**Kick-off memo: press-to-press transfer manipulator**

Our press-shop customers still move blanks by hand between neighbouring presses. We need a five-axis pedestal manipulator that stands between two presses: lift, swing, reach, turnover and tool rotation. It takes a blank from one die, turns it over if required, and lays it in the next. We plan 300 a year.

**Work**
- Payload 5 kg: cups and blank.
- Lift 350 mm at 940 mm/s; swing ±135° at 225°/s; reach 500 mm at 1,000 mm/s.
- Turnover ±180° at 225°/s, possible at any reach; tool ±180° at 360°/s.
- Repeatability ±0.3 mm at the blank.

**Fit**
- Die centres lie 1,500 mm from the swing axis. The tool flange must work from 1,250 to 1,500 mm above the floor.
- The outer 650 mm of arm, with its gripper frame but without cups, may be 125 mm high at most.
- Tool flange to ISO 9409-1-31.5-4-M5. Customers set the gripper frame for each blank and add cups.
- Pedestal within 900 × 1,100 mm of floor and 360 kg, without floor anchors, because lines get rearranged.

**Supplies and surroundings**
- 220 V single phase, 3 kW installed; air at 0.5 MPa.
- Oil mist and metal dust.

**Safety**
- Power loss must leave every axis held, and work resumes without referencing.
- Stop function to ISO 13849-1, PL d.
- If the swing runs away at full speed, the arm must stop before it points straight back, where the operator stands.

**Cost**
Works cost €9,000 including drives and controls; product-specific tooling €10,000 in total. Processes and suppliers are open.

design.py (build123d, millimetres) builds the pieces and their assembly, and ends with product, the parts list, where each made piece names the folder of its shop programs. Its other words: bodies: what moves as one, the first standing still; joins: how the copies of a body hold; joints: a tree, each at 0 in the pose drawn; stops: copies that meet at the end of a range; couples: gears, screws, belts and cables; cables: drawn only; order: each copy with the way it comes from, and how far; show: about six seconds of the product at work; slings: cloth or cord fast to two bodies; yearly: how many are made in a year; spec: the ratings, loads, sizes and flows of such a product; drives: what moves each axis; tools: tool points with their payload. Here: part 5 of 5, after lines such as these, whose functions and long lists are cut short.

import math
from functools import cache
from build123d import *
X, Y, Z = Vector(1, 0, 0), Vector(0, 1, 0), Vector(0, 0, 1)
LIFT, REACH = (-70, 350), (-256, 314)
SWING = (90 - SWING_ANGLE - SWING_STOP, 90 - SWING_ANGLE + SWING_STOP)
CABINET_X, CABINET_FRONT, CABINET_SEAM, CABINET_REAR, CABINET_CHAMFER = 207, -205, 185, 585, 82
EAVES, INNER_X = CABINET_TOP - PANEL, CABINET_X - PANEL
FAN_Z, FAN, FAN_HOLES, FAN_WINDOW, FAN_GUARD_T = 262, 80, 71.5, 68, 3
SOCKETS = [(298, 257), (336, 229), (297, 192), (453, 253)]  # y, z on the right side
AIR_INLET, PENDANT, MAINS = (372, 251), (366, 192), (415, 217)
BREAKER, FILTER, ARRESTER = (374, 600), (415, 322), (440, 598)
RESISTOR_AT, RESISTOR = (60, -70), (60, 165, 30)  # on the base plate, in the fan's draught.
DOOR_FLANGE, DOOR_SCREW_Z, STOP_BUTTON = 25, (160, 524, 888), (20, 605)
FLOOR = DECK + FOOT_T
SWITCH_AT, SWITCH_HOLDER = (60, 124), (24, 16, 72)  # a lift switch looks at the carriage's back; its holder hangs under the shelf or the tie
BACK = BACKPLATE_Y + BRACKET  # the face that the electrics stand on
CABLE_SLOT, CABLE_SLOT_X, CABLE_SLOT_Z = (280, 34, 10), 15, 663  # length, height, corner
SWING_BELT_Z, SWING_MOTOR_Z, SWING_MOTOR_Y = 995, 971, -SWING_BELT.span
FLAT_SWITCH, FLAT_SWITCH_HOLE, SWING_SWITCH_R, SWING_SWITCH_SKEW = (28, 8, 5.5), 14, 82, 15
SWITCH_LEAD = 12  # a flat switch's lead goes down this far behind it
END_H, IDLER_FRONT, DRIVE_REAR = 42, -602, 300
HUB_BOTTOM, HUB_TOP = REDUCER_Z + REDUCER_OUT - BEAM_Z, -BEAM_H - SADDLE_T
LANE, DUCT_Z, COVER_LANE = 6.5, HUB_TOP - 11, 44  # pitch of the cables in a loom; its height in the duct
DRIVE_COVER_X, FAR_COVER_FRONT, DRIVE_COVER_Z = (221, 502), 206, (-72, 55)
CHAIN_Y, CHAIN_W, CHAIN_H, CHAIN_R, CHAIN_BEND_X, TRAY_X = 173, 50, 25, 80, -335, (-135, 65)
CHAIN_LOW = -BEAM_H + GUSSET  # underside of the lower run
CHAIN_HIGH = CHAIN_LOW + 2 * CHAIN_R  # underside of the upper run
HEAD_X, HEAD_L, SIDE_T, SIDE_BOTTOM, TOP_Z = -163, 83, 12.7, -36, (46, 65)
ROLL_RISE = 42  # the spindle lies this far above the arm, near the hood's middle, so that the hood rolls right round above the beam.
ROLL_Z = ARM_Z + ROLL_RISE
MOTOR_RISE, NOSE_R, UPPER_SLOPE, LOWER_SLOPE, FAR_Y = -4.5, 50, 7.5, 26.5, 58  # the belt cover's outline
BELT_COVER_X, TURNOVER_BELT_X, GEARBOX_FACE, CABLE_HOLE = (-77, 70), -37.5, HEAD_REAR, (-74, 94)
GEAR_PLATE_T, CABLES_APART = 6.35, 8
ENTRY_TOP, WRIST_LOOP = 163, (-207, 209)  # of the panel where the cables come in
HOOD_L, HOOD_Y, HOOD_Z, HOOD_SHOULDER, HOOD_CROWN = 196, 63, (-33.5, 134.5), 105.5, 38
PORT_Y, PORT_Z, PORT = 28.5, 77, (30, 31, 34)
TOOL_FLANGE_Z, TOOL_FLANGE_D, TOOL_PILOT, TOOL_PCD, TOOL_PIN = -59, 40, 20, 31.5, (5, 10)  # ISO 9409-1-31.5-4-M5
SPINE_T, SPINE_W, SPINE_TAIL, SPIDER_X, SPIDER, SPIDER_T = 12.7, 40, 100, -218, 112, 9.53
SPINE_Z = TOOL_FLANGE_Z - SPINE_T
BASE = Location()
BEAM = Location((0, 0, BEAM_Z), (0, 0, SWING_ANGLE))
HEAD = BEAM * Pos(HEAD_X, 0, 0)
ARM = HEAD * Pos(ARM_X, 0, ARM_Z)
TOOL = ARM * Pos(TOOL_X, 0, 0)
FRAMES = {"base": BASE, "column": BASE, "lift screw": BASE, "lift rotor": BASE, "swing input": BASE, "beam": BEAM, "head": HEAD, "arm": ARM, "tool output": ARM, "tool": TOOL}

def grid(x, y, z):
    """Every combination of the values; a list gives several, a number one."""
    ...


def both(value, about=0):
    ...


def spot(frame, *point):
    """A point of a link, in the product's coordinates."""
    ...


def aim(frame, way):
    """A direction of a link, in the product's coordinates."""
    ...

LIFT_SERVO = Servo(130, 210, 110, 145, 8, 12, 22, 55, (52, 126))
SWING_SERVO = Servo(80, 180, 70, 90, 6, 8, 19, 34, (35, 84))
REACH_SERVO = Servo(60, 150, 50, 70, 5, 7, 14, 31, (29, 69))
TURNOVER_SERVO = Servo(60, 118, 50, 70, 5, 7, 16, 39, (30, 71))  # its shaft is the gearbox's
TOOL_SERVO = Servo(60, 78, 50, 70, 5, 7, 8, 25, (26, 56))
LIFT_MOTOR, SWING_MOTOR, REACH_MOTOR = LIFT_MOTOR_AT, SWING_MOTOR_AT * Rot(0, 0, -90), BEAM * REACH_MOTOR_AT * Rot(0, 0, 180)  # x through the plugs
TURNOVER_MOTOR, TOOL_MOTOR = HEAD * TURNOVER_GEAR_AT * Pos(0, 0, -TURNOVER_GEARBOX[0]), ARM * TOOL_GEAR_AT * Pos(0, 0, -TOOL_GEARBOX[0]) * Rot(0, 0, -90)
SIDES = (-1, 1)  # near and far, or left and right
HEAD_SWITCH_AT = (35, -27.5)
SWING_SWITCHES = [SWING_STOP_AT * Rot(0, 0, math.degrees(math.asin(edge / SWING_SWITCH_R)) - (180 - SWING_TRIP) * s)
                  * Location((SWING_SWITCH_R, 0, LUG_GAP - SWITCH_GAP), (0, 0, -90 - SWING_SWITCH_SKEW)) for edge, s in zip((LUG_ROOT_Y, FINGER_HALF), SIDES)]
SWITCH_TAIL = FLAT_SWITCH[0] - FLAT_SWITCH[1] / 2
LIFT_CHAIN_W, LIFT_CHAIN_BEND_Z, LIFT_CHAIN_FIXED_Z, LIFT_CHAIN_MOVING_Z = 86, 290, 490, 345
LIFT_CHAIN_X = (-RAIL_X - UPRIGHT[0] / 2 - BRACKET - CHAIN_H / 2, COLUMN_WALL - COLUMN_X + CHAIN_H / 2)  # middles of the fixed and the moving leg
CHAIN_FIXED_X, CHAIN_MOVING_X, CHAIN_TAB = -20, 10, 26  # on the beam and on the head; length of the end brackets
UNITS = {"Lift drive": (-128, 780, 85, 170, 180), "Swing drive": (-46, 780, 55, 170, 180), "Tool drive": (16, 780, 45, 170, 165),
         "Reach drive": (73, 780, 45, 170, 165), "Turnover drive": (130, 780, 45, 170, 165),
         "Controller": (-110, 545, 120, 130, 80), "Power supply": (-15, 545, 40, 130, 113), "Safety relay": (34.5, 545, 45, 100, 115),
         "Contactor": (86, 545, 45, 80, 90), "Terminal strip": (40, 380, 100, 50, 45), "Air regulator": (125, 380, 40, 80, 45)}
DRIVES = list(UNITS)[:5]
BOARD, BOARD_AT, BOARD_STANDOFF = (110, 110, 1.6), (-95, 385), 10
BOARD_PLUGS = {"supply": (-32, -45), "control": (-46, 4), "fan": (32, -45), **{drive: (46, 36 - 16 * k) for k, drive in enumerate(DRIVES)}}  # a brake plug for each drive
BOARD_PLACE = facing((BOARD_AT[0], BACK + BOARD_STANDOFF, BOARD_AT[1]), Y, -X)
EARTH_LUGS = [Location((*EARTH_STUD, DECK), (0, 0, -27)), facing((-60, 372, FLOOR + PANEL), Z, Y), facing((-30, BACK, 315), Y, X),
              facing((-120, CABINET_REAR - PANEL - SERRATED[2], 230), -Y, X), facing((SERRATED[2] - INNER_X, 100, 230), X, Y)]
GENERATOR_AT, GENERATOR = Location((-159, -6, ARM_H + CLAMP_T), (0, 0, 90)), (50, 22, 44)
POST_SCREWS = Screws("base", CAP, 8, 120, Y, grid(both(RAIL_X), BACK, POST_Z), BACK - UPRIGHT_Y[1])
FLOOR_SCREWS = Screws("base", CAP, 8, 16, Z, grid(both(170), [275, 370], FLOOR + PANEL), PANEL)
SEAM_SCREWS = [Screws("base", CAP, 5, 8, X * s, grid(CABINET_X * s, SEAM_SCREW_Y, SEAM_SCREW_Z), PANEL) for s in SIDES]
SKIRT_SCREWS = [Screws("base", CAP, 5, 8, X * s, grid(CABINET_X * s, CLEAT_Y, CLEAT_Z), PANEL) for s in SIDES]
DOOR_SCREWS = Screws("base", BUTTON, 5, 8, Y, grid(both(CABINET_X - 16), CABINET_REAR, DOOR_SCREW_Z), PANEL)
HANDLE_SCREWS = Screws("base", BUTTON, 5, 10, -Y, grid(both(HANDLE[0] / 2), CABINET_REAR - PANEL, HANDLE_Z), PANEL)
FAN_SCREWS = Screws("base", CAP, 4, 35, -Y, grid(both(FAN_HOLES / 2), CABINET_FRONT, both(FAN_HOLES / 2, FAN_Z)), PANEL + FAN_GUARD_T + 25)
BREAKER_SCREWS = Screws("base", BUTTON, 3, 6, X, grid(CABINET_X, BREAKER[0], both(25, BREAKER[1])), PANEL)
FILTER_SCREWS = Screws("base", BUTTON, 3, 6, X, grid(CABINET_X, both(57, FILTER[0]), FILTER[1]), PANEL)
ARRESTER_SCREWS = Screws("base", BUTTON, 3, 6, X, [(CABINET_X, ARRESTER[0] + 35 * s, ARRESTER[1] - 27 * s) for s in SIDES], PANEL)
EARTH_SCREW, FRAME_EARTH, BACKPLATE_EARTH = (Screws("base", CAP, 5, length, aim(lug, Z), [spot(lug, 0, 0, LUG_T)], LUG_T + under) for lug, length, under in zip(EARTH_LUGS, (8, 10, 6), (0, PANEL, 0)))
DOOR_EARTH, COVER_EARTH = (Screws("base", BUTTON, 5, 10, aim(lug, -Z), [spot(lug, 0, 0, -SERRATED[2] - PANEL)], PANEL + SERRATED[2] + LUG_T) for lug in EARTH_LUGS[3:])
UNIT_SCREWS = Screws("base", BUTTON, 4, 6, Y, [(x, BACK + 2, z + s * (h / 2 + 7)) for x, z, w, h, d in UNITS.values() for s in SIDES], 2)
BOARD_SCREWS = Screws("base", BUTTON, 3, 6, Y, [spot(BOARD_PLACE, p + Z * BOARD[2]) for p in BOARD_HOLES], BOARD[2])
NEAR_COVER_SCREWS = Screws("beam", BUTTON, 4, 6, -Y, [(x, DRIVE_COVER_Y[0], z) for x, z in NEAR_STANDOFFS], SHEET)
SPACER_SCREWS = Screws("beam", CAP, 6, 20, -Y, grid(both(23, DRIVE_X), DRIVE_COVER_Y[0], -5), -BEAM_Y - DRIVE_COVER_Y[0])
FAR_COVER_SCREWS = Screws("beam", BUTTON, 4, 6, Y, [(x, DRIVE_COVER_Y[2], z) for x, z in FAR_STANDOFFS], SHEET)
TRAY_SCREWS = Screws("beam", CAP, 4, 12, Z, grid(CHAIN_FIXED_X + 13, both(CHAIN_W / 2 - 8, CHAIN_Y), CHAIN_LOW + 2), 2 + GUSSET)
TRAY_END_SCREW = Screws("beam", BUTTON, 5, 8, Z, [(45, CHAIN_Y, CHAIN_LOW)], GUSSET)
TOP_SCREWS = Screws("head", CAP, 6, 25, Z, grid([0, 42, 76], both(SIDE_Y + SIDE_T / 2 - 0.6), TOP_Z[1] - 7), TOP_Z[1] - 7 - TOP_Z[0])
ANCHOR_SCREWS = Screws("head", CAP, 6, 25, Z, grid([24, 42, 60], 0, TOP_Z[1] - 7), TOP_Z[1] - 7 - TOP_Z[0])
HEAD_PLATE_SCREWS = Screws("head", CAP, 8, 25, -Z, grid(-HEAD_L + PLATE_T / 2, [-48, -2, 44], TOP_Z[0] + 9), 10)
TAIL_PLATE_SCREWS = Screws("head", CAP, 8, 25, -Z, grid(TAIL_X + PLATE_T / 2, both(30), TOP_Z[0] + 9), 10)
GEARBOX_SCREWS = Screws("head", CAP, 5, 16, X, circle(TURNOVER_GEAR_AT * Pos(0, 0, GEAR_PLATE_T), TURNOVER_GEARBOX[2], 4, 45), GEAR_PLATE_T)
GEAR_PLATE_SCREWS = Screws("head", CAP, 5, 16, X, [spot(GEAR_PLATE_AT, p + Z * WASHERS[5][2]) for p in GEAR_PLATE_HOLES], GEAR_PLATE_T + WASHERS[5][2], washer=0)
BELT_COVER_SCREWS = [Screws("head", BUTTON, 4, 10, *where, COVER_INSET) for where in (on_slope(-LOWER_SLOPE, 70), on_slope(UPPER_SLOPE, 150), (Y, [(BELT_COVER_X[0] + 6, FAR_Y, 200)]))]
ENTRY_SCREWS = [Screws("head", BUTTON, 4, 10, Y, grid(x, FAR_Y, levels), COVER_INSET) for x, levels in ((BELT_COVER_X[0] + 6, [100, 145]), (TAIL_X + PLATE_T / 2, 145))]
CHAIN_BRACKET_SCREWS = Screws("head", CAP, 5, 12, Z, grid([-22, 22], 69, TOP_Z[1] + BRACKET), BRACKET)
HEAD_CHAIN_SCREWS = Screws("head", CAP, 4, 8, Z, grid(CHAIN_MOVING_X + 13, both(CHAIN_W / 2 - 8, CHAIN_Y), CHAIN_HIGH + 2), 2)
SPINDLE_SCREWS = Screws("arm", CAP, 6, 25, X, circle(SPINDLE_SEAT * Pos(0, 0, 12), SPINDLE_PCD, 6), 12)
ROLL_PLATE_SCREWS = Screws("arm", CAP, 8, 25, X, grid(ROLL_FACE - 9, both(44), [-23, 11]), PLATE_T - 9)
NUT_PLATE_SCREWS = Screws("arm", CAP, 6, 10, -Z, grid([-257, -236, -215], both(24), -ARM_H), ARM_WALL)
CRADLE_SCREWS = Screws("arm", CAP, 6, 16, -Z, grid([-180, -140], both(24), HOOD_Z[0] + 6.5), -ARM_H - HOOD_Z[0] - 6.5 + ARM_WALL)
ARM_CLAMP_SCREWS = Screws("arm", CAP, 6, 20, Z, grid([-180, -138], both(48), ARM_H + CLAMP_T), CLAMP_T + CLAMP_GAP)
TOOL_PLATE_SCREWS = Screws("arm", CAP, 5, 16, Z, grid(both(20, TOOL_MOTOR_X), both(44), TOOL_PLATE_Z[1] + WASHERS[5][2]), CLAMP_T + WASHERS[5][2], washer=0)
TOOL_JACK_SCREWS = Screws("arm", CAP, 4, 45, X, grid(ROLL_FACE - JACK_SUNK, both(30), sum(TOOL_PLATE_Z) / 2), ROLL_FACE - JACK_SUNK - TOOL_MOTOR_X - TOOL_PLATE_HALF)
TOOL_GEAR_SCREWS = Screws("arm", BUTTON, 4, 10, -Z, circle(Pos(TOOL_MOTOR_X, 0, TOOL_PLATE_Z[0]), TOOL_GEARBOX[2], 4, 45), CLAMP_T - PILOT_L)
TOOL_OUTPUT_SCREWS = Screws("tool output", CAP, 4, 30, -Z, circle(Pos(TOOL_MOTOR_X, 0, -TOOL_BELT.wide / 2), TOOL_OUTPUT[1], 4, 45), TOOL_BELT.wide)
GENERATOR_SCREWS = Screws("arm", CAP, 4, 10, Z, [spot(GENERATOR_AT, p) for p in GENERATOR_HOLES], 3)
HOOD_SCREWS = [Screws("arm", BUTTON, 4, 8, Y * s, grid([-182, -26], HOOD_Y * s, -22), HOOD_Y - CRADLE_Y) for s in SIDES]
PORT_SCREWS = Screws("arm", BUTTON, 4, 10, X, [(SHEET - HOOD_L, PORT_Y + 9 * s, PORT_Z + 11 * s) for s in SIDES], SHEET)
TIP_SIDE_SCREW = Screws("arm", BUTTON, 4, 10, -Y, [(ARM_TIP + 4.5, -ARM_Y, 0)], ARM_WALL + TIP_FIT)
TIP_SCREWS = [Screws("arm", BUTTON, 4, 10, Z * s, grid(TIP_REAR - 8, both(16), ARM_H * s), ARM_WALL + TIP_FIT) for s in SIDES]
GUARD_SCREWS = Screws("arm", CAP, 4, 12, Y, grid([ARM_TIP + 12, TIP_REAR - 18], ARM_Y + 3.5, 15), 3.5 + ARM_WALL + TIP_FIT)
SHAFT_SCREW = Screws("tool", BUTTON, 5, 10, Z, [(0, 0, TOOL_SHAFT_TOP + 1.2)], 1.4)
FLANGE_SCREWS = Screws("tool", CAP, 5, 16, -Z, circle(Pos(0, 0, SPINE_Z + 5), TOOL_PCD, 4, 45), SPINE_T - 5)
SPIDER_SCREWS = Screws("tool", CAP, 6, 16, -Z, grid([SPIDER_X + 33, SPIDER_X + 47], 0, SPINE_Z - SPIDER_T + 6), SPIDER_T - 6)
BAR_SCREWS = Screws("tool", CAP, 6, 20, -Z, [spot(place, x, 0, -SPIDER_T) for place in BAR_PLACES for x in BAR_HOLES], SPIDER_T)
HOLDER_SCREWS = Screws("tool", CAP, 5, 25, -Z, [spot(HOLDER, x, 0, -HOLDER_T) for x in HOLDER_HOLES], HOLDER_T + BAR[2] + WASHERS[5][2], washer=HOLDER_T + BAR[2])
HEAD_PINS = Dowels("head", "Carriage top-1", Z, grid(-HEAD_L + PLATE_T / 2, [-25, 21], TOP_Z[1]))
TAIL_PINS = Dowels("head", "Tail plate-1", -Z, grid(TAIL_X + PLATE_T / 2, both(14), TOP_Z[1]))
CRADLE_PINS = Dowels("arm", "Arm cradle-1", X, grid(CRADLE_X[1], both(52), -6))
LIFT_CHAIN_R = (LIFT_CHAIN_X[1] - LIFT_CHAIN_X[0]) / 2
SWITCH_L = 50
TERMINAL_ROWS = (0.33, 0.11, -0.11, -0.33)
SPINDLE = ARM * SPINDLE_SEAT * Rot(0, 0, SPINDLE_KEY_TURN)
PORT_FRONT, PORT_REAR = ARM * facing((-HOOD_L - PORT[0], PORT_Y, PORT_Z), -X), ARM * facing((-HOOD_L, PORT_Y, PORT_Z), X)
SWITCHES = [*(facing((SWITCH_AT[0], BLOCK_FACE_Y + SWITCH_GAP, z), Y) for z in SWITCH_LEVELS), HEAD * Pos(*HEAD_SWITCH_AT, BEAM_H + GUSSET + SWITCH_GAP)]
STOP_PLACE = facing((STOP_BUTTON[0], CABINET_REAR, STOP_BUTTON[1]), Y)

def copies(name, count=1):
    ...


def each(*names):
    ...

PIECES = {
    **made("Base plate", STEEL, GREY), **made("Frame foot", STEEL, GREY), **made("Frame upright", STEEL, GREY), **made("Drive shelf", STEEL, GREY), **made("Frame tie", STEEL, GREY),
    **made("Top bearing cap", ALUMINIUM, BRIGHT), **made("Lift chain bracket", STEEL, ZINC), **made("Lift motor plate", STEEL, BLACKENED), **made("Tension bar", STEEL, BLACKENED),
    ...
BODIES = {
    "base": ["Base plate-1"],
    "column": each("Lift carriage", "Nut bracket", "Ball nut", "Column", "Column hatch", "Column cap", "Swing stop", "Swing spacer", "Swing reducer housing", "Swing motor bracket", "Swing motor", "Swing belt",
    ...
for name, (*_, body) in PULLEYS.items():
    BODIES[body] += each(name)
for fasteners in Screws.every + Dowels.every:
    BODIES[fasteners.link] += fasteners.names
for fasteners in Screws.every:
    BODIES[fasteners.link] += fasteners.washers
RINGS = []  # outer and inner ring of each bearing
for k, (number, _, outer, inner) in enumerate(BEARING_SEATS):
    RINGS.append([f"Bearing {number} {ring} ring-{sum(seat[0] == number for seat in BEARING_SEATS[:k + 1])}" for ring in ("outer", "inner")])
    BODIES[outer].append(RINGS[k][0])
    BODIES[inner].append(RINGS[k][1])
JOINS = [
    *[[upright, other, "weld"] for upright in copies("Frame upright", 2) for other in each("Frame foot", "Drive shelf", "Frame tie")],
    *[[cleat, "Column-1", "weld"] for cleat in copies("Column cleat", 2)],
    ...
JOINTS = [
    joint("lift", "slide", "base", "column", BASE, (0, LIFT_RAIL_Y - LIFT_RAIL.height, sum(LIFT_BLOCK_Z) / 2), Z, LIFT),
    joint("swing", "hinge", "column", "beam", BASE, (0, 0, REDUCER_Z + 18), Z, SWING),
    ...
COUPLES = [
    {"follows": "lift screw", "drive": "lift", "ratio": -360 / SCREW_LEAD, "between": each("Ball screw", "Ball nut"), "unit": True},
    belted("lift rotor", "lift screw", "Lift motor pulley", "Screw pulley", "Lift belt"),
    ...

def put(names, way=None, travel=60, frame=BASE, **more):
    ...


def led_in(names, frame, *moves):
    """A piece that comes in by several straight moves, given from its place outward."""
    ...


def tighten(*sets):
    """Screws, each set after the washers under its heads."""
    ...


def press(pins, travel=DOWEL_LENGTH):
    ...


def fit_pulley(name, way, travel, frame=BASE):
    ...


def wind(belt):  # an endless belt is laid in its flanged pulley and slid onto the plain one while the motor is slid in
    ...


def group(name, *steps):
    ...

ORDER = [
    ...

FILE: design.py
    group("head", put("Carriage top"), press(HEAD_PINS), put("Head plate", Z, 30), *tighten(HEAD_PLATE_SCREWS), put(RINGS[3], -X, 30, BEAM), put("Gear plate", X, 30, BEAM), *tighten(GEAR_PLATE_SCREWS),
          put(["Turnover motor", "Turnover encoder cap", "Turnover gearbox", "Turnover gear output"], -X, 70, BEAM), *tighten(GEARBOX_SCREWS), *fit_pulley("Turnover gear pulley", X, 35, BEAM),
          group("arm", put("Arm tube"),  # the tool belt is a loop: it is laid round the tip's pulley and drawn down the tube ahead of the block
                group("tip", put("Tip block"), put(RINGS[6], -Z, 45), put("Upper spacer", -Z, 40), put("Tool pulley", X, 70, BEAM), put("Tool belt", in_place="threaded"), put("Lower spacer", -Z, 20), put(RINGS[5], -Z, 20)),
                put("@tip", -X, 920, BEAM), *tighten(TIP_SIDE_SCREW, *TIP_SCREWS), put("Tip guard", Y, 20, BEAM), *tighten(GUARD_SCREWS),
                group("tool shaft", put("Tool shaft"), put("Key 4x4x18", X, 15, BEAM)), put("@tool shaft", -Z, 55), put("End washer", Z, 15), *tighten(SHAFT_SCREW),
                put("Nut plate", X, 170, BEAM), *tighten(NUT_PLATE_SCREWS), put("Arm cradle", -Z, 70), *tighten(CRADLE_SCREWS), put("Arm clamp", Z, 30), *tighten(ARM_CLAMP_SCREWS),
                press(CRADLE_PINS), put("Roll plate", X, 20, BEAM), *tighten(ROLL_PLATE_SCREWS),
                group("tool drive", put(["Tool motor", "Tool gearbox", "Tool gear output"]), put("Tool motor plate", -Z, 40), *tighten(TOOL_GEAR_SCREWS), put("Tool gear pulley", -Z, 30), *tighten(TOOL_OUTPUT_SCREWS)),
                put("@tool drive", Z, 110), *tighten(TOOL_JACK_SCREWS, TOOL_PLATE_SCREWS), put("Vacuum generator", Z, 30), *tighten(GENERATOR_SCREWS),
                group("spindle", put("Spindle"), put("Spindle liner-1", -X, 25, BEAM), put("Spindle liner-2", X, 25, BEAM)), put("@spindle", X, 20, BEAM), *tighten(SPINDLE_SCREWS)),
          put("@arm", -X, 130, BEAM), put("Front spacer", X, 100, BEAM), put("Key 6x6x20", X, 15, SPINDLE), *fit_pulley("Spindle pulley", X, 90, BEAM), wind("Turnover belt"), put("Rear spacer", X, 70, BEAM),
          group("tail", put("Tail plate"), put(RINGS[4], X, 30, BEAM)), put("@tail", X, 100, BEAM), put("Spindle nut", X, 25, BEAM), press(TAIL_PINS, 35), *tighten(TAIL_PLATE_SCREWS),
          put("Overtravel switch-3", Z, 30), put("Lock nut M8-3", Z, 35)),
    put("@head", Z), *tighten(TOP_SCREWS, ANCHOR_SCREWS), put("Entry panel", Y, 20, BEAM), *tighten(*ENTRY_SCREWS), put("Cover grommet", Y, 12, BEAM), put("Plate grommet", -X, 30, BEAM),
    put("Chain bracket", Z, 30), *tighten(CHAIN_BRACKET_SCREWS),
    put("Chain tray", Z, 30), *tighten(TRAY_END_SCREW), put(copies("Reach chain end", 2), Z, 30), *tighten(TRAY_SCREWS, HEAD_CHAIN_SCREWS), put("Reach chain", -X, 30, BEAM),

    group("rear box", put("Box floor"), put("Left panel", -X), put("Right panel", X), put("Rear roof", Z), put("Seam strip-1", X, 30), put("Seam strip-2", -X, 30), put(copies("Clinch nut", 6), -Y, 10)),
    put("@rear box", Y, 260), put("Earth lug-2", Z, 20), *tighten(FLOOR_SCREWS, FRAME_EARTH),
    put(copies("Backplate post", 4), Y, 30),
    group("electrics", put("Backplate"), put("Edge strip", Y, 15), put([*UNITS, "Earth lug-3"], Y, 30), *tighten(UNIT_SCREWS, BACKPLATE_EARTH),
          put(copies("Board standoff", 4), Y, 15), put("Interface board", Y, 20), *tighten(BOARD_SCREWS)),
    put("@electrics", Y, 260), *tighten(POST_SCREWS),
    *[led_in(name, BASE, -X * 9, Y * 95, -X * 24, Y * 160) for name in ("Main breaker", "Mains filter", "Surge arrester")], *tighten(BREAKER_SCREWS, FILTER_SCREWS, ARRESTER_SCREWS),
    put(copies("Signal socket", 4) + ["Pendant connector", "Mains gland"], X, 40), put(["Air inlet", "Air inlet collet"], X, 40), put(copies("Lock nut M16", 6) + ["Lock nut M20"], -X, 25),
    group("door", put("Rear door"), put("Stop button", Y), put("Lock nut M22", -Y, 50), put("Door handle", Y, 20), *tighten(HANDLE_SCREWS, DOOR_EARTH),
          put("Serrated washer-1", -Y, 15), put("Earth lug-4", -Y, 15), put("Nut M5-7", -Y, 15)),
    put("@door", Y, 70), *tighten(DOOR_SCREWS),
    group("front cover", put("Front cover"), put("Front roof", Z), put("Column wiper", -Z, 20), put("Fan guard", Y, 20), put("Fan", Y, 20), *tighten(FAN_SCREWS), put(copies("Nut M4", 4), Y, 15),
          *tighten(COVER_EARTH), put("Serrated washer-2", X, 15), put("Earth lug-5", X, 15), put("Nut M5-8", X, 15)),
    put("@front cover", -Y, 430), *tighten(*SEAM_SCREWS, *SKIRT_SCREWS),

    put("Far drive cover", Y, 60, BEAM), *tighten(FAR_COVER_SCREWS), put(copies("Cover spacer", 2), -Y, 20, BEAM),
    group("near cover", put("Near drive cover"), put("Motor box", -Y, 20, BEAM)), put("@near cover", -Y, 130, BEAM), *tighten(NEAR_COVER_SCREWS, SPACER_SCREWS),
    group("belt cover", put("Belt cover"), put("Belt cover end", X, 20, BEAM)), put("@belt cover", X, 170, BEAM), *tighten(*BELT_COVER_SCREWS),
    group("hood", put("Hood"), put("Hood front", -X, 20, BEAM), put("Hood back", X, 20, BEAM), put("Port block", -X, 20, BEAM), *tighten(PORT_SCREWS),
          put(["Vacuum coupling", "Vacuum coupling sleeve"], -X, 20, BEAM), put("Push-in fitting", X, 20, BEAM)),
    put("@hood", Z, 180), *tighten(*HOOD_SCREWS),

    group("spider", put("Spider plate"), put(copies("Spider bar", 4), Z, 20), *tighten(BAR_SCREWS), put("Spine", Z, 20), *tighten(SPIDER_SCREWS), put(["Centring ring", "Flange pin"], Z, 15),
          put("Cup holder", -Z, 20), *tighten(HOLDER_SCREWS), put(HOLDER_SCREWS.washers, Z, 15), put(copies("Nut M5", 2), Z, 15)),
    put("@spider", -Z, 30), *tighten(FLANGE_SCREWS),
]

# ================================================================ cables and hoses
# Rails
#   220 V 14 A   mains cord 3 x 2.5 > terminal strip > main breaker 20 A > filter and surge arrester > strip > contactor 25 A > the five drives in a chain, 3 x 2.5
#   earth        from the strip's earth bar to backplate, frame with rear box, door and front cover; the motor cables take it to column, beam, head and arm
#   24 V 5 A     power supply (from the strip) > controller 0.6 A, safety relay and contactor coil 0.4 A, and through the safety relay the interface board, 2.4 A behind its 3 A fuse
#   5 V 0.2 A    each drive feeds its encoder
#   0.5 MPa      air inlet > filter regulator > hose through both chains and both hollow axes > vacuum generator > coupling on the hood
# Loads and inputs
#   lift motor        lift drive, 25 A peak       motor cable 4 x 1.5 + brake pair, encoder cable      through the backplate
#   swing motor       swing drive, 15 A peak      motor cable 4 x 0.75 + brake pair, encoder cable     lift chain
#   reach motor       reach drive, 9 A peak       motor cable 4 x 0.75 + brake pair, encoder cable     lift chain, swing axis
#   turnover motor    turnover drive, 5 A peak    motor cable 4 x 0.5 + brake pair, encoder cable      lift chain, swing axis, reach chain
#   tool motor        tool drive, 3 A peak        motor cable 4 x 0.5 + brake pair, encoder cable      lift chain, swing axis, reach chain, spindle
#   brakes: lift 0.8 A, swing 0.45 A, the others 0.3 A     relays K1 to K5 of the interface board, to the brake pairs at the drives' motor terminals; all close without power
#   vacuum valve, blow-off, vacuum switch         controller, signal cable 6 x 0.25                    with the tool motor's cables
#   three overtravel switches of lift and reach   controller inputs, 3 x 0.14 each; it stops the axis at peak torque within the overrun
#   two overtravel switches of the swing          swing drive's safe-torque-off inputs, 3 x 0.14 each, lift chain; each switch lies in the safety relay's feed to one input, so that either cuts the torque without the controller, and the buffer stops the arm
#   fan 0.13 A                                    interface board
#   braking resistor                              lift drive; its thermal switch goes to the safety relay
#   press signals and the line's bus              controller, third and fourth socket
# Stop circuit, two channels throughout, stop category 1
#   inputs      stop button, fence (second socket), the pendant's stop and enabling switches, the swing drive's fault contact; the contactor's mirror contact is read back before each restart
#   at once     two force-guided contacts take the press enable (first socket) away, and the controller ramps all axes down; in work they close only while it reports the arm clear
#   after 0.5 s both safe-torque-off inputs of every drive open, the contactor drops and the board goes dead, so that all five brakes close; the vacuum stays on
# The cables through the swing axis and the spindle are torsion cables for 360 degrees a metre, and the hose turns in a swivel fitting at the generator.
# The wrist's lines lie free for 0.8 m, from the entry grommet round a loop in the belt cover to their plugs, so that a turnover twists them 225 degrees a metre.
BLACK_CABLE, GREY_CABLE, EARTH_WIRE, HOSE = "black rubber", "dark grey plastic", "#9a9a30 plastic", "blue plastic"


def on(link, *points, wide=False):
    """Corners of a cable's way in a link's coordinates. A wide corner takes all the room that its legs give."""
    return [(link, spot(FRAMES[link], p), wide) for p in points]


def lane(way, offset):
    """The way of one cable of a loom, which starts beside the loom's middle by offset."""
    runs = [(b[1] - a[1]).normalized() for a, b in zip(way, way[1:])]
    corners = []
    for (link, point, wide), before, after in zip(way, runs[:1] + runs, runs + runs[-1:]):
        shift = offset - before * (offset.dot(before + after) / before.dot(before + after))
        corners.append((link, point + shift, wide))
        offset = shift - after * shift.dot(after)
    return corners


def cable(d, finish, *ways):
    """A cable along its corners, which it rounds at three and a half diameters."""
    corners = [corner for way in ways for corner in way]
    legs = [b[1] - a[1] for a, b in zip(corners, corners[1:])]
    through = [[*corners[0][:2], legs[0].normalized()]]
    for (link, point, wide), before, after in zip(corners[1:], legs, legs[1:]):
        a, b = before.normalized(), after.normalized()
        turn = math.radians(a.get_angle(b))
        if turn < 0.01:
            through.append([link, point, a])
            continue
        radius = min(before.length, after.length) / 2 if wide else 3.5 * d
        inward = (b - a * a.dot(b)).normalized()
        centre, steps = point - a * radius * math.tan(turn / 2) + inward * radius, math.ceil(turn / 0.8)
        for t in (turn * k / steps for k in range(steps + 1)):
            at = centre + (a * math.sin(t) - inward * math.cos(t)) * radius
            if (at - through[-1][1]).length > 1:
                through.append([link, at, a * math.cos(t) + inward * math.sin(t)])
    if (corners[-1][1] - through[-1][1]).length < 1:
        through.pop()
    return {"d": d, "finish": finish, "through": through + [[*corners[-1][:2], legs[-1].normalized()]]}


def terminal(name, row, aside=0):
    x, z, _, high, deep = UNITS[name]
    return Vector(x + aside, BACK + deep + 8, z + TERMINAL_ROWS[row] * high)


def board_plug(name):
    return spot(BOARD_PLACE, *BOARD_PLUGS[name], BOARD[2])


def out(point, y):
    return Vector(point.X, y, point.Z)


def patch(d, start, end, y, *between):
    """A cable between two terminals that face the door; it runs at y."""
    return cable(d, GREY_CABLE, on("base", start, out(start, y), *[(x, y, z) for x, z in between], out(end, y), end))


def from_panel(at, x, y, end):
    """From a fitting in the right panel, inward to x, back to y, and on to a terminal."""
    return on("base", (CABINET_X - 18, *at), (x, *at), (x, y, at[1]), out(end, y), end)


def plug(place, servo, number, side=0):
    """Where a cable enters a motor's plug: from above, or from one side."""
    return spot(place, servo.plugs[number] + (Vector(-7, 8 * side, 0) if side else Vector()))


LOOM_Y, LOOM_Z, DOOR_LANE = 290, CABLE_SLOT_Z + 2, 560
CHAIN_RUN_Z = (CHAIN_LOW + CHAIN_H / 2, CHAIN_HIGH + CHAIN_H / 2)
DUCT_END = 130
LIFT_LOOM = (on("base", (0, LOOM_Y, LOOM_Z), (LIFT_CHAIN_X[0], LOOM_Y, LOOM_Z), (LIFT_CHAIN_X[0], LOOM_Y, 560), (LIFT_CHAIN_X[0], 0, 560))
             + on("base", *[(x, 0, LIFT_CHAIN_BEND_Z - LIFT_CHAIN_R) for x in LIFT_CHAIN_X], wide=True)
             + on("column", (LIFT_CHAIN_X[1], 0, LIFT_CHAIN_MOVING_Z + 50), (LIFT_CHAIN_X[1], 0, 720), (0, 0, 800), (0, 0, SWING_MOTOR_Z - 10)))
REACH_LOOM = (on("beam", (0, 0, HUB_BOTTOM - 20), (0, 0, DUCT_Z), (DUCT_END, 0, DUCT_Z), (DUCT_END, 85, DUCT_Z), (DUCT_END, 130, CHAIN_RUN_Z[0]), (DUCT_END, CHAIN_Y, CHAIN_RUN_Z[0]), (CHAIN_FIXED_X, CHAIN_Y, CHAIN_RUN_Z[0]))
              + on("head", *[(CHAIN_BEND_X - HEAD_X - CHAIN_R, CHAIN_Y, z) for z in CHAIN_RUN_Z], wide=True)
              + on("head", (COVER_LANE, CHAIN_Y, CHAIN_RUN_Z[1]), (COVER_LANE, FAR_Y - 20, CHAIN_RUN_Z[1])))
WRIST_LOW = CHAIN_RUN_Z[1] + LANE / 2
WRIST_LOOM = (on("head", (COVER_LANE, -20, WRIST_LOW)) + on("head", *[(COVER_LANE, WRIST_LOOP[0], z) for z in (WRIST_LOW, WRIST_LOOP[1])], wide=True)
              + on("head", (COVER_LANE, -120, WRIST_LOOP[1]), (COVER_LANE, -45, ROLL_Z), (COVER_LANE, 0, ROLL_Z), (0, 0, ROLL_Z)) + on("arm", (20, 0, ROLL_RISE)))
WRIST_TURN_X = both(LANE / 2, -36)


def loom(start, column, level, lift_corners=None, reach_corners=0, drop=0):
    """From a terminal through the backplate, into the loom at a column and level, and along so many corners of its two parts."""
    lift = lane(LIFT_LOOM, Vector(0, column, level) * LANE)[1:lift_corners]
    y, z = lift[0][1].Y, lift[0][1].Z - drop
    front = DOOR_LANE - LANE * (level - 1) if start.Z > z else start.Y + 30
    lift[0] = ("base", lift[0][1] - Z * drop, False)
    return on("base", start, out(start, front), (start.X, front, z), (start.X, y, z)) + lift + lane(REACH_LOOM, aim(BEAM, Vector(column, -level, 0) * LANE))[:reach_corners]


def motor_cables(drive, column, lift_corners, reach_corners, ends, levels=(1, 0)):
    """Power and encoder cable of a motor; ends gives the rest of each way."""
    return [cable(6, finish, loom(terminal(drive, 3 - k, 16 * k - 8), column, levels[k], lift_corners, reach_corners), ends(k)) for k, finish in enumerate((BLACK_CABLE, GREY_CABLE))]


def to_lift_motor(k):
    start, end = terminal("Lift drive", 2 + k, 24 + 12 * k), plug(LIFT_MOTOR, LIFT_SERVO, k, -1)
    return on("base", start, out(start, 572), (start.X, 572, LOOM_Z + 4), (start.X, end.Y, LOOM_Z + 4), (start.X, end.Y, end.Z), end)


def to_swing_motor(k):
    end = plug(SWING_MOTOR, SWING_SERVO, k, -1)
    return on("column", (LIFT_CHAIN_X[1] + LANE * (1 - k), 2 * LANE, 660), (-66 - 8 * k, 30, 720), (-66 - 8 * k, 30, 790), (end.X, 10 - 12 * k, 850), (end.X, 10 - 12 * k, end.Z), end)


def from_swing_switch(k):
    """The leads of the two switches share the lane beside the swing motor's cables, and rise inside the column's back wall."""
    start, down = (spot(SWING_SWITCHES[k], x, 0, -FLAT_SWITCH[2] / 2) for x in (SWITCH_TAIL, SWITCH_TAIL + SWITCH_LEAD))
    way = loom(terminal("Swing drive", 2, 22 - 4 * k), 2 + SIDES[k] / 4, -1, 7, drop=LANE)[::-1]
    x, y, _ = way[0][1]
    return on("column", start, down, (down.X, down.Y, 760), (x, down.Y, 675 - 2 * LANE * k), (x, y, 630 - 2 * LANE * k)) + way


def to_reach_motor(k):
    end, x = plug(BEAM.inverse() * REACH_MOTOR, REACH_SERVO, k), DRIVE_REAR + 30
    return on("beam", (DRIVE_COVER_X[0], -LANE * k, DUCT_Z), (x - 45, end.Y, DUCT_Z), (x, end.Y, DUCT_Z), (x, end.Y, 0), end)


def to_turnover_motor(k):
    end, (y, z) = plug(HEAD.inverse() * TURNOVER_MOTOR, TURNOVER_SERVO, k), CABLE_HOLE
    x, low, aside = COVER_LANE + LANE * (1 - k), z + CABLES_APART * (0.5 - k), y - CABLES_APART * (0.5 - k)
    return on("head", (x, -30, CHAIN_RUN_Z[1] - LANE), (x, aside, low), (-HEAD_L - 21, aside, low), (-HEAD_L - 21, end.Y, low), (end.X, end.Y, low), end)


def wrist(side, k):
    """One of the four lanes round the loop and through the spindle, as far as its first corner under the hood."""
    way = lane(WRIST_LOOM, aim(BEAM, Vector(side, 0, 1 - 2 * k) * LANE / 2))
    mouth = spot(ARM.inverse(), way[-1][1])
    return way + on("arm", (WRIST_TURN_X[k], mouth.Y, mouth.Z))


def to_tool_motor(k):
    end = plug(ARM.inverse() * TOOL_MOTOR, TOOL_SERVO, k, 1)
    return wrist(1, k) + on("arm", (WRIST_TURN_X[k], end.Y, end.Z), end)


def generator_port(k):
    return spot(GENERATOR_AT, 16 * k, 0, GENERATOR[2] + 6)


def to_generator(k):
    """Supply port (0) or plug (1), past the motor's near side."""
    end, y, z = generator_port(1 - k), -36 - LANE * k, 105
    return wrist(-1, k) + on("arm", (WRIST_TURN_X[k], y, z), (-118 - 4 * k, y, z), (end.X, end.Y, z), end)


def earth(number, y, *between):
    """From the earth bar out to y, and on into a lug."""
    start, lug = terminal("Terminal strip", 3, 12 * number - 50), EARTH_LUGS[number]
    return cable(3.5, EARTH_WIRE, on("base", start, out(start, y), *between, spot(lug, 45, 0, 1.8), spot(lug, 16, 0, 1.8)))


REGULATOR_PORTS = [Vector(UNITS["Air regulator"][0] + x, BACK + UNITS["Air regulator"][4] + 8, UNITS["Air regulator"][1]) for x in both(11)]
BREAKER_ENDS = [Vector(155, BREAKER[0] + 18, z) for z in both(25, BREAKER[1])]
FILTER_ENDS = [Vector(180, FILTER[0] + 63, z) for z in both(12, FILTER[1])]
MAINS_END = terminal("Terminal strip", 3, 38)
RESISTOR_ENDS = grid(both(12, RESISTOR_AT[0]), RESISTOR_AT[1] + RESISTOR[1] / 2, FLOOR + 6)  # its leads, and those of its thermal switch
LOW_SWITCH, HIGH_SWITCH = (spot(place, 0, 0, SWITCH_L) for place in SWITCHES[:2])
OVERTRAVEL_ENDS = [terminal("Swing drive", 3, 14), terminal("Safety relay", 1)]  # the drive's fault contact lies in the stop circuit; it also opens when only one safe-torque-off input does
CABLES = [
    cable(10, BLACK_CABLE, to_lift_motor(0)), cable(6, GREY_CABLE, to_lift_motor(1)),
    *motor_cables("Swing drive", 2, 7, 0, to_swing_motor), *motor_cables("Reach drive", 0, None, 2, to_reach_motor, (0, 1)),
    *motor_cables("Turnover drive", -1, None, 10, to_turnover_motor), *motor_cables("Tool drive", 1, None, 11, to_tool_motor),
    cable(6, BLACK_CABLE, on("base", REGULATOR_PORTS[0], out(REGULATOR_PORTS[0], 470)), loom(Vector(REGULATOR_PORTS[0].X, 440, 380), 1, -1, None, 11, LANE)[2:], to_generator(0)),  # air
    cable(5, GREY_CABLE, loom(terminal("Controller", 0, 42), 0, -1, None, 11), to_generator(1)),
    cable(4, GREY_CABLE, loom(terminal("Controller", 0, 50), -1, -1, None, 10), on("head", (*HEAD_SWITCH_AT, CHAIN_RUN_Z[1] - LANE), spot(HEAD.inverse() * SWITCHES[2], 0, 0, SWITCH_L))),
    cable(6, HOSE, on("arm", (16 - HOOD_L, PORT_Y, PORT_Z), (37 - HOOD_L, PORT_Y, PORT_Z), (37 - HOOD_L, PORT_Y, 122), generator_port(-1) + Z * 41.5, generator_port(-1))),  # vacuum
    cable(8, HOSE, on("base", (CABINET_X - 22, *AIR_INLET), (136, *AIR_INLET), (136, 440, AIR_INLET[1]), out(REGULATOR_PORTS[1], 440), REGULATOR_PORTS[1])),

    cable(10, BLACK_CABLE, on("base", (CABINET_X + 75, MAINS[0], MAINS[1] - 14), (CABINET_X + 42, *MAINS), (155, *MAINS), (155, 500, MAINS[1]), out(MAINS_END, 500), MAINS_END)),
    patch(8, terminal("Terminal strip", 0, 38), BREAKER_ENDS[1], 500), patch(8, BREAKER_ENDS[0] + X * 15, FILTER_ENDS[1], 515), patch(8, FILTER_ENDS[0], terminal("Terminal strip", 2, 22), 530),
    patch(8, terminal("Terminal strip", 0, 22), terminal("Contactor", 3), 490), patch(7, terminal("Contactor", 0), terminal("Turnover drive", 0, 14), 547, (150, 640)),
    *[patch(6 - row, terminal(a, row, 6), terminal(b, row, -6), 558) for a, b in zip(DRIVES, DRIVES[1:]) for row in (0, 1)],  # supply and bus from drive to drive
    patch(5, terminal("Controller", 0, -45), terminal("Lift drive", 1, -27), 556),
    patch(5, terminal("Terminal strip", 0, -38), terminal("Power supply", 3, 8), 495),
    patch(4, terminal("Power supply", 0, -8), terminal("Controller", 1, 50), 490), patch(4, terminal("Power supply", 0, 8), terminal("Safety relay", 0, -10), 490),
    patch(4, terminal("Safety relay", 2, -10), board_plug("supply"), 486), patch(4, terminal("Safety relay", 1, 10), terminal("Contactor", 1, -12), 490),  # coil and mirror contact
    patch(4, terminal("Safety relay", 1, -10), terminal("Controller", 2, 50), 496),  # stop request; arm clear
    patch(3.5, terminal("Safety relay", 0, 10), terminal("Tool drive", 2, -12), 549),  # safe torque off, and on from drive to drive
    *[patch(3.5, terminal(a, 1, 16), terminal(b, 1, -16), 549) for a, b in zip(DRIVES, DRIVES[1:])],
    cable(4, GREY_CABLE, on("base", spot(STOP_PLACE, 0, 0, -45), (STOP_BUTTON[0], 505, STOP_BUTTON[1]), out(terminal("Safety relay", 3, -15), 505), terminal("Safety relay", 3, -15))),
    patch(4, terminal("Controller", 3, 5), board_plug("control"), 455),
    *[patch(3.5, board_plug(drive), terminal(drive, 3, 3), 570) for drive in DRIVES],  # brakes
    patch(4, Vector(INNER_X - 10, ARRESTER[0] + 42, ARRESTER[1]), terminal("Terminal strip", 1, 38), 508),
    patch(5, RESISTOR_ENDS[0], terminal("Lift drive", 0, -20), 556, (-168, 300), (-168, 790)), patch(3.5, RESISTOR_ENDS[1], terminal("Safety relay", 3, 15), 486),
    cable(3, BLACK_CABLE, on("base", board_plug("fan"), out(board_plug("fan"), 410), (20, 410, FLOOR + 4), (20, CABINET_FRONT + 18, FLOOR + 4), (20, CABINET_FRONT + 18, FAN_Z - FAN / 2))),
    *[cable(3, BLACK_CABLE, from_swing_switch(k)) for k in (0, 1)], patch(3.5, *OVERTRAVEL_ENDS, 549, (OVERTRAVEL_ENDS[0].X, OVERTRAVEL_ENDS[1].Z)),
    cable(3, BLACK_CABLE, on("base", LOW_SWITCH, out(LOW_SWITCH, 508), out(terminal("Controller", 3, 50), 508), terminal("Controller", 3, 50))),
    cable(3, BLACK_CABLE, on("base", HIGH_SWITCH, out(HIGH_SWITCH, 300), (SWITCH_AT[0], 300, 900), (SWITCH_AT[0], 568, 900), (-165, 568, 900), out(terminal("Controller", 1, -55), 568), terminal("Controller", 1, -55))),
    cable(5, GREY_CABLE, from_panel(SOCKETS[0], 120, 500, terminal("Safety relay", 2, 10))), cable(5, GREY_CABLE, from_panel(SOCKETS[1], 40, 515, terminal("Safety relay", 3, -5))),
    cable(5, GREY_CABLE, from_panel((PENDANT[0], PENDANT[1] - 5), 110, 508, terminal("Safety relay", 3, 5))),  # the pendant's stop and enabling switches
    *[cable(5, GREY_CABLE, from_panel(at, 74 + 12 * k, 524 + 8 * k, terminal("Controller", 2, 10 - 20 * k))) for k, at in enumerate((*SOCKETS[2:], PENDANT))],
    cable(7, BLACK_CABLE, on("base", (CABINET_X + 40, *PENDANT), (CABINET_X + 55, *PENDANT), (CABINET_X + 80, PENDANT[0], PENDANT[1] - 14))),  # to the hand pendant
    earth(1, 440, (-60, 440, 170)), earth(2, 428, (15, 428, 315)), earth(3, 480, (-75, 480, 160), (-75, 550, 230)), earth(4, 452, (-20, 452, 300), (-185, 452, 230), (-185, 175, 230)),
    cable(3.5, EARTH_WIRE, on("base", *[spot(EARTH_LUGS[0], x, 0, 1.8) for x in (16, 70, 118)])),  # to the works' earth
]


product = {
    "name": "Five-axis pedestal stamping transfer manipulator",
    "yearly": 300,
    "pieces": PIECES,
    "bodies": BODIES,
    "joins": JOINS,
    "joints": JOINTS,
    "stops": [{"joint": "lift", "at": LIFT[0], "between": ["Lift carriage-1", "Lower buffer-1"]}, {"joint": "lift", "at": LIFT[1], "between": ["Lift carriage-1", "Buffer-1"]},
              {"joint": "swing", "at": SWING[0], "between": ["Swing lug-1", "Swing buffer-1"]}, {"joint": "swing", "at": SWING[1], "between": ["Swing lug-1", "Swing buffer-2"]},
              {"joint": "reach", "at": REACH[0], "between": ["Belt anchor-1", "Buffer-4"]}, {"joint": "reach", "at": REACH[1], "between": ["Belt anchor-1", "Buffer-3"]}],
    "couples": COUPLES,
    # Ratings at the joint: the motor's torque through its gearing, or the limit of its reducer or belt where that is lower.
    # The swing reaches its speed with the arm drawn back; reached out, the controller gives it gentler ramps
    "drives": [{"joint": "lift", "by": each("Lift motor", "Lift rotor"), "rated": 1300, "peak": 3800, "speed": 940, "brake": True},
               {"joint": "swing", "by": each("Swing motor", "Swing rotor"), "rated": 118, "peak": 304, "speed": 225, "brake": True},
               {"joint": "reach", "by": each("Reach motor", "Reach rotor"), "rated": 205, "peak": 600, "speed": 1000, "brake": True},
               {"joint": "turnover", "by": each("Turnover gearbox", "Turnover gear output"), "rated": 25, "peak": 40, "speed": 225, "brake": True},
               {"joint": "tool turn", "by": each("Tool gearbox", "Tool gear output"), "rated": 14, "peak": 22, "speed": 360, "brake": True}],
    "tools": [{"on": "Spider plate-1", "at": spot(TOOL, SPIDER_X, 0, SPINE_Z - SPIDER_T), "payload_kg": 5}],
    "slings": [["Lift chain-1", "base", "column"], ["Reach chain-1", "beam", "head"]],
    "cables": CABLES,
    "order": ORDER,
    "show": [{"move": {"swing": -50, "reach": 270}, "seconds": 0.8}, {"move": {"lift": -30}, "seconds": 0.4}, {"move": {"lift": 220}, "seconds": 0.6},
             {"move": {"reach": -190, "tool turn": 90}, "seconds": 0.8}, {"move": {"swing": 90, "turnover": 180}, "seconds": 1.3}, {"move": {"reach": 270, "tool turn": 0}, "seconds": 0.8},
             {"move": {"lift": 20}, "seconds": 0.5}, {"move": {"reach": -100}, "seconds": 0.7}, {"move": {"lift": 0, "swing": 0, "reach": 0, "turnover": 0}, "seconds": 1.3}],
    "spec": {"grams": 320000, "volts": 220, "watts": 3000, "mates": [["Tool shaft-1", f"PCD {TOOL_PCD}"]],
             # The port block carries vacuum, and this pressure only while it blows the blank off
             "flows": [{"of": "air", "bar": 5, "in": spot(PORT_REAR, 0, 0, 14), "out": spot(PORT_FRONT, 0, 0, 30), "bore": 4}]},
}
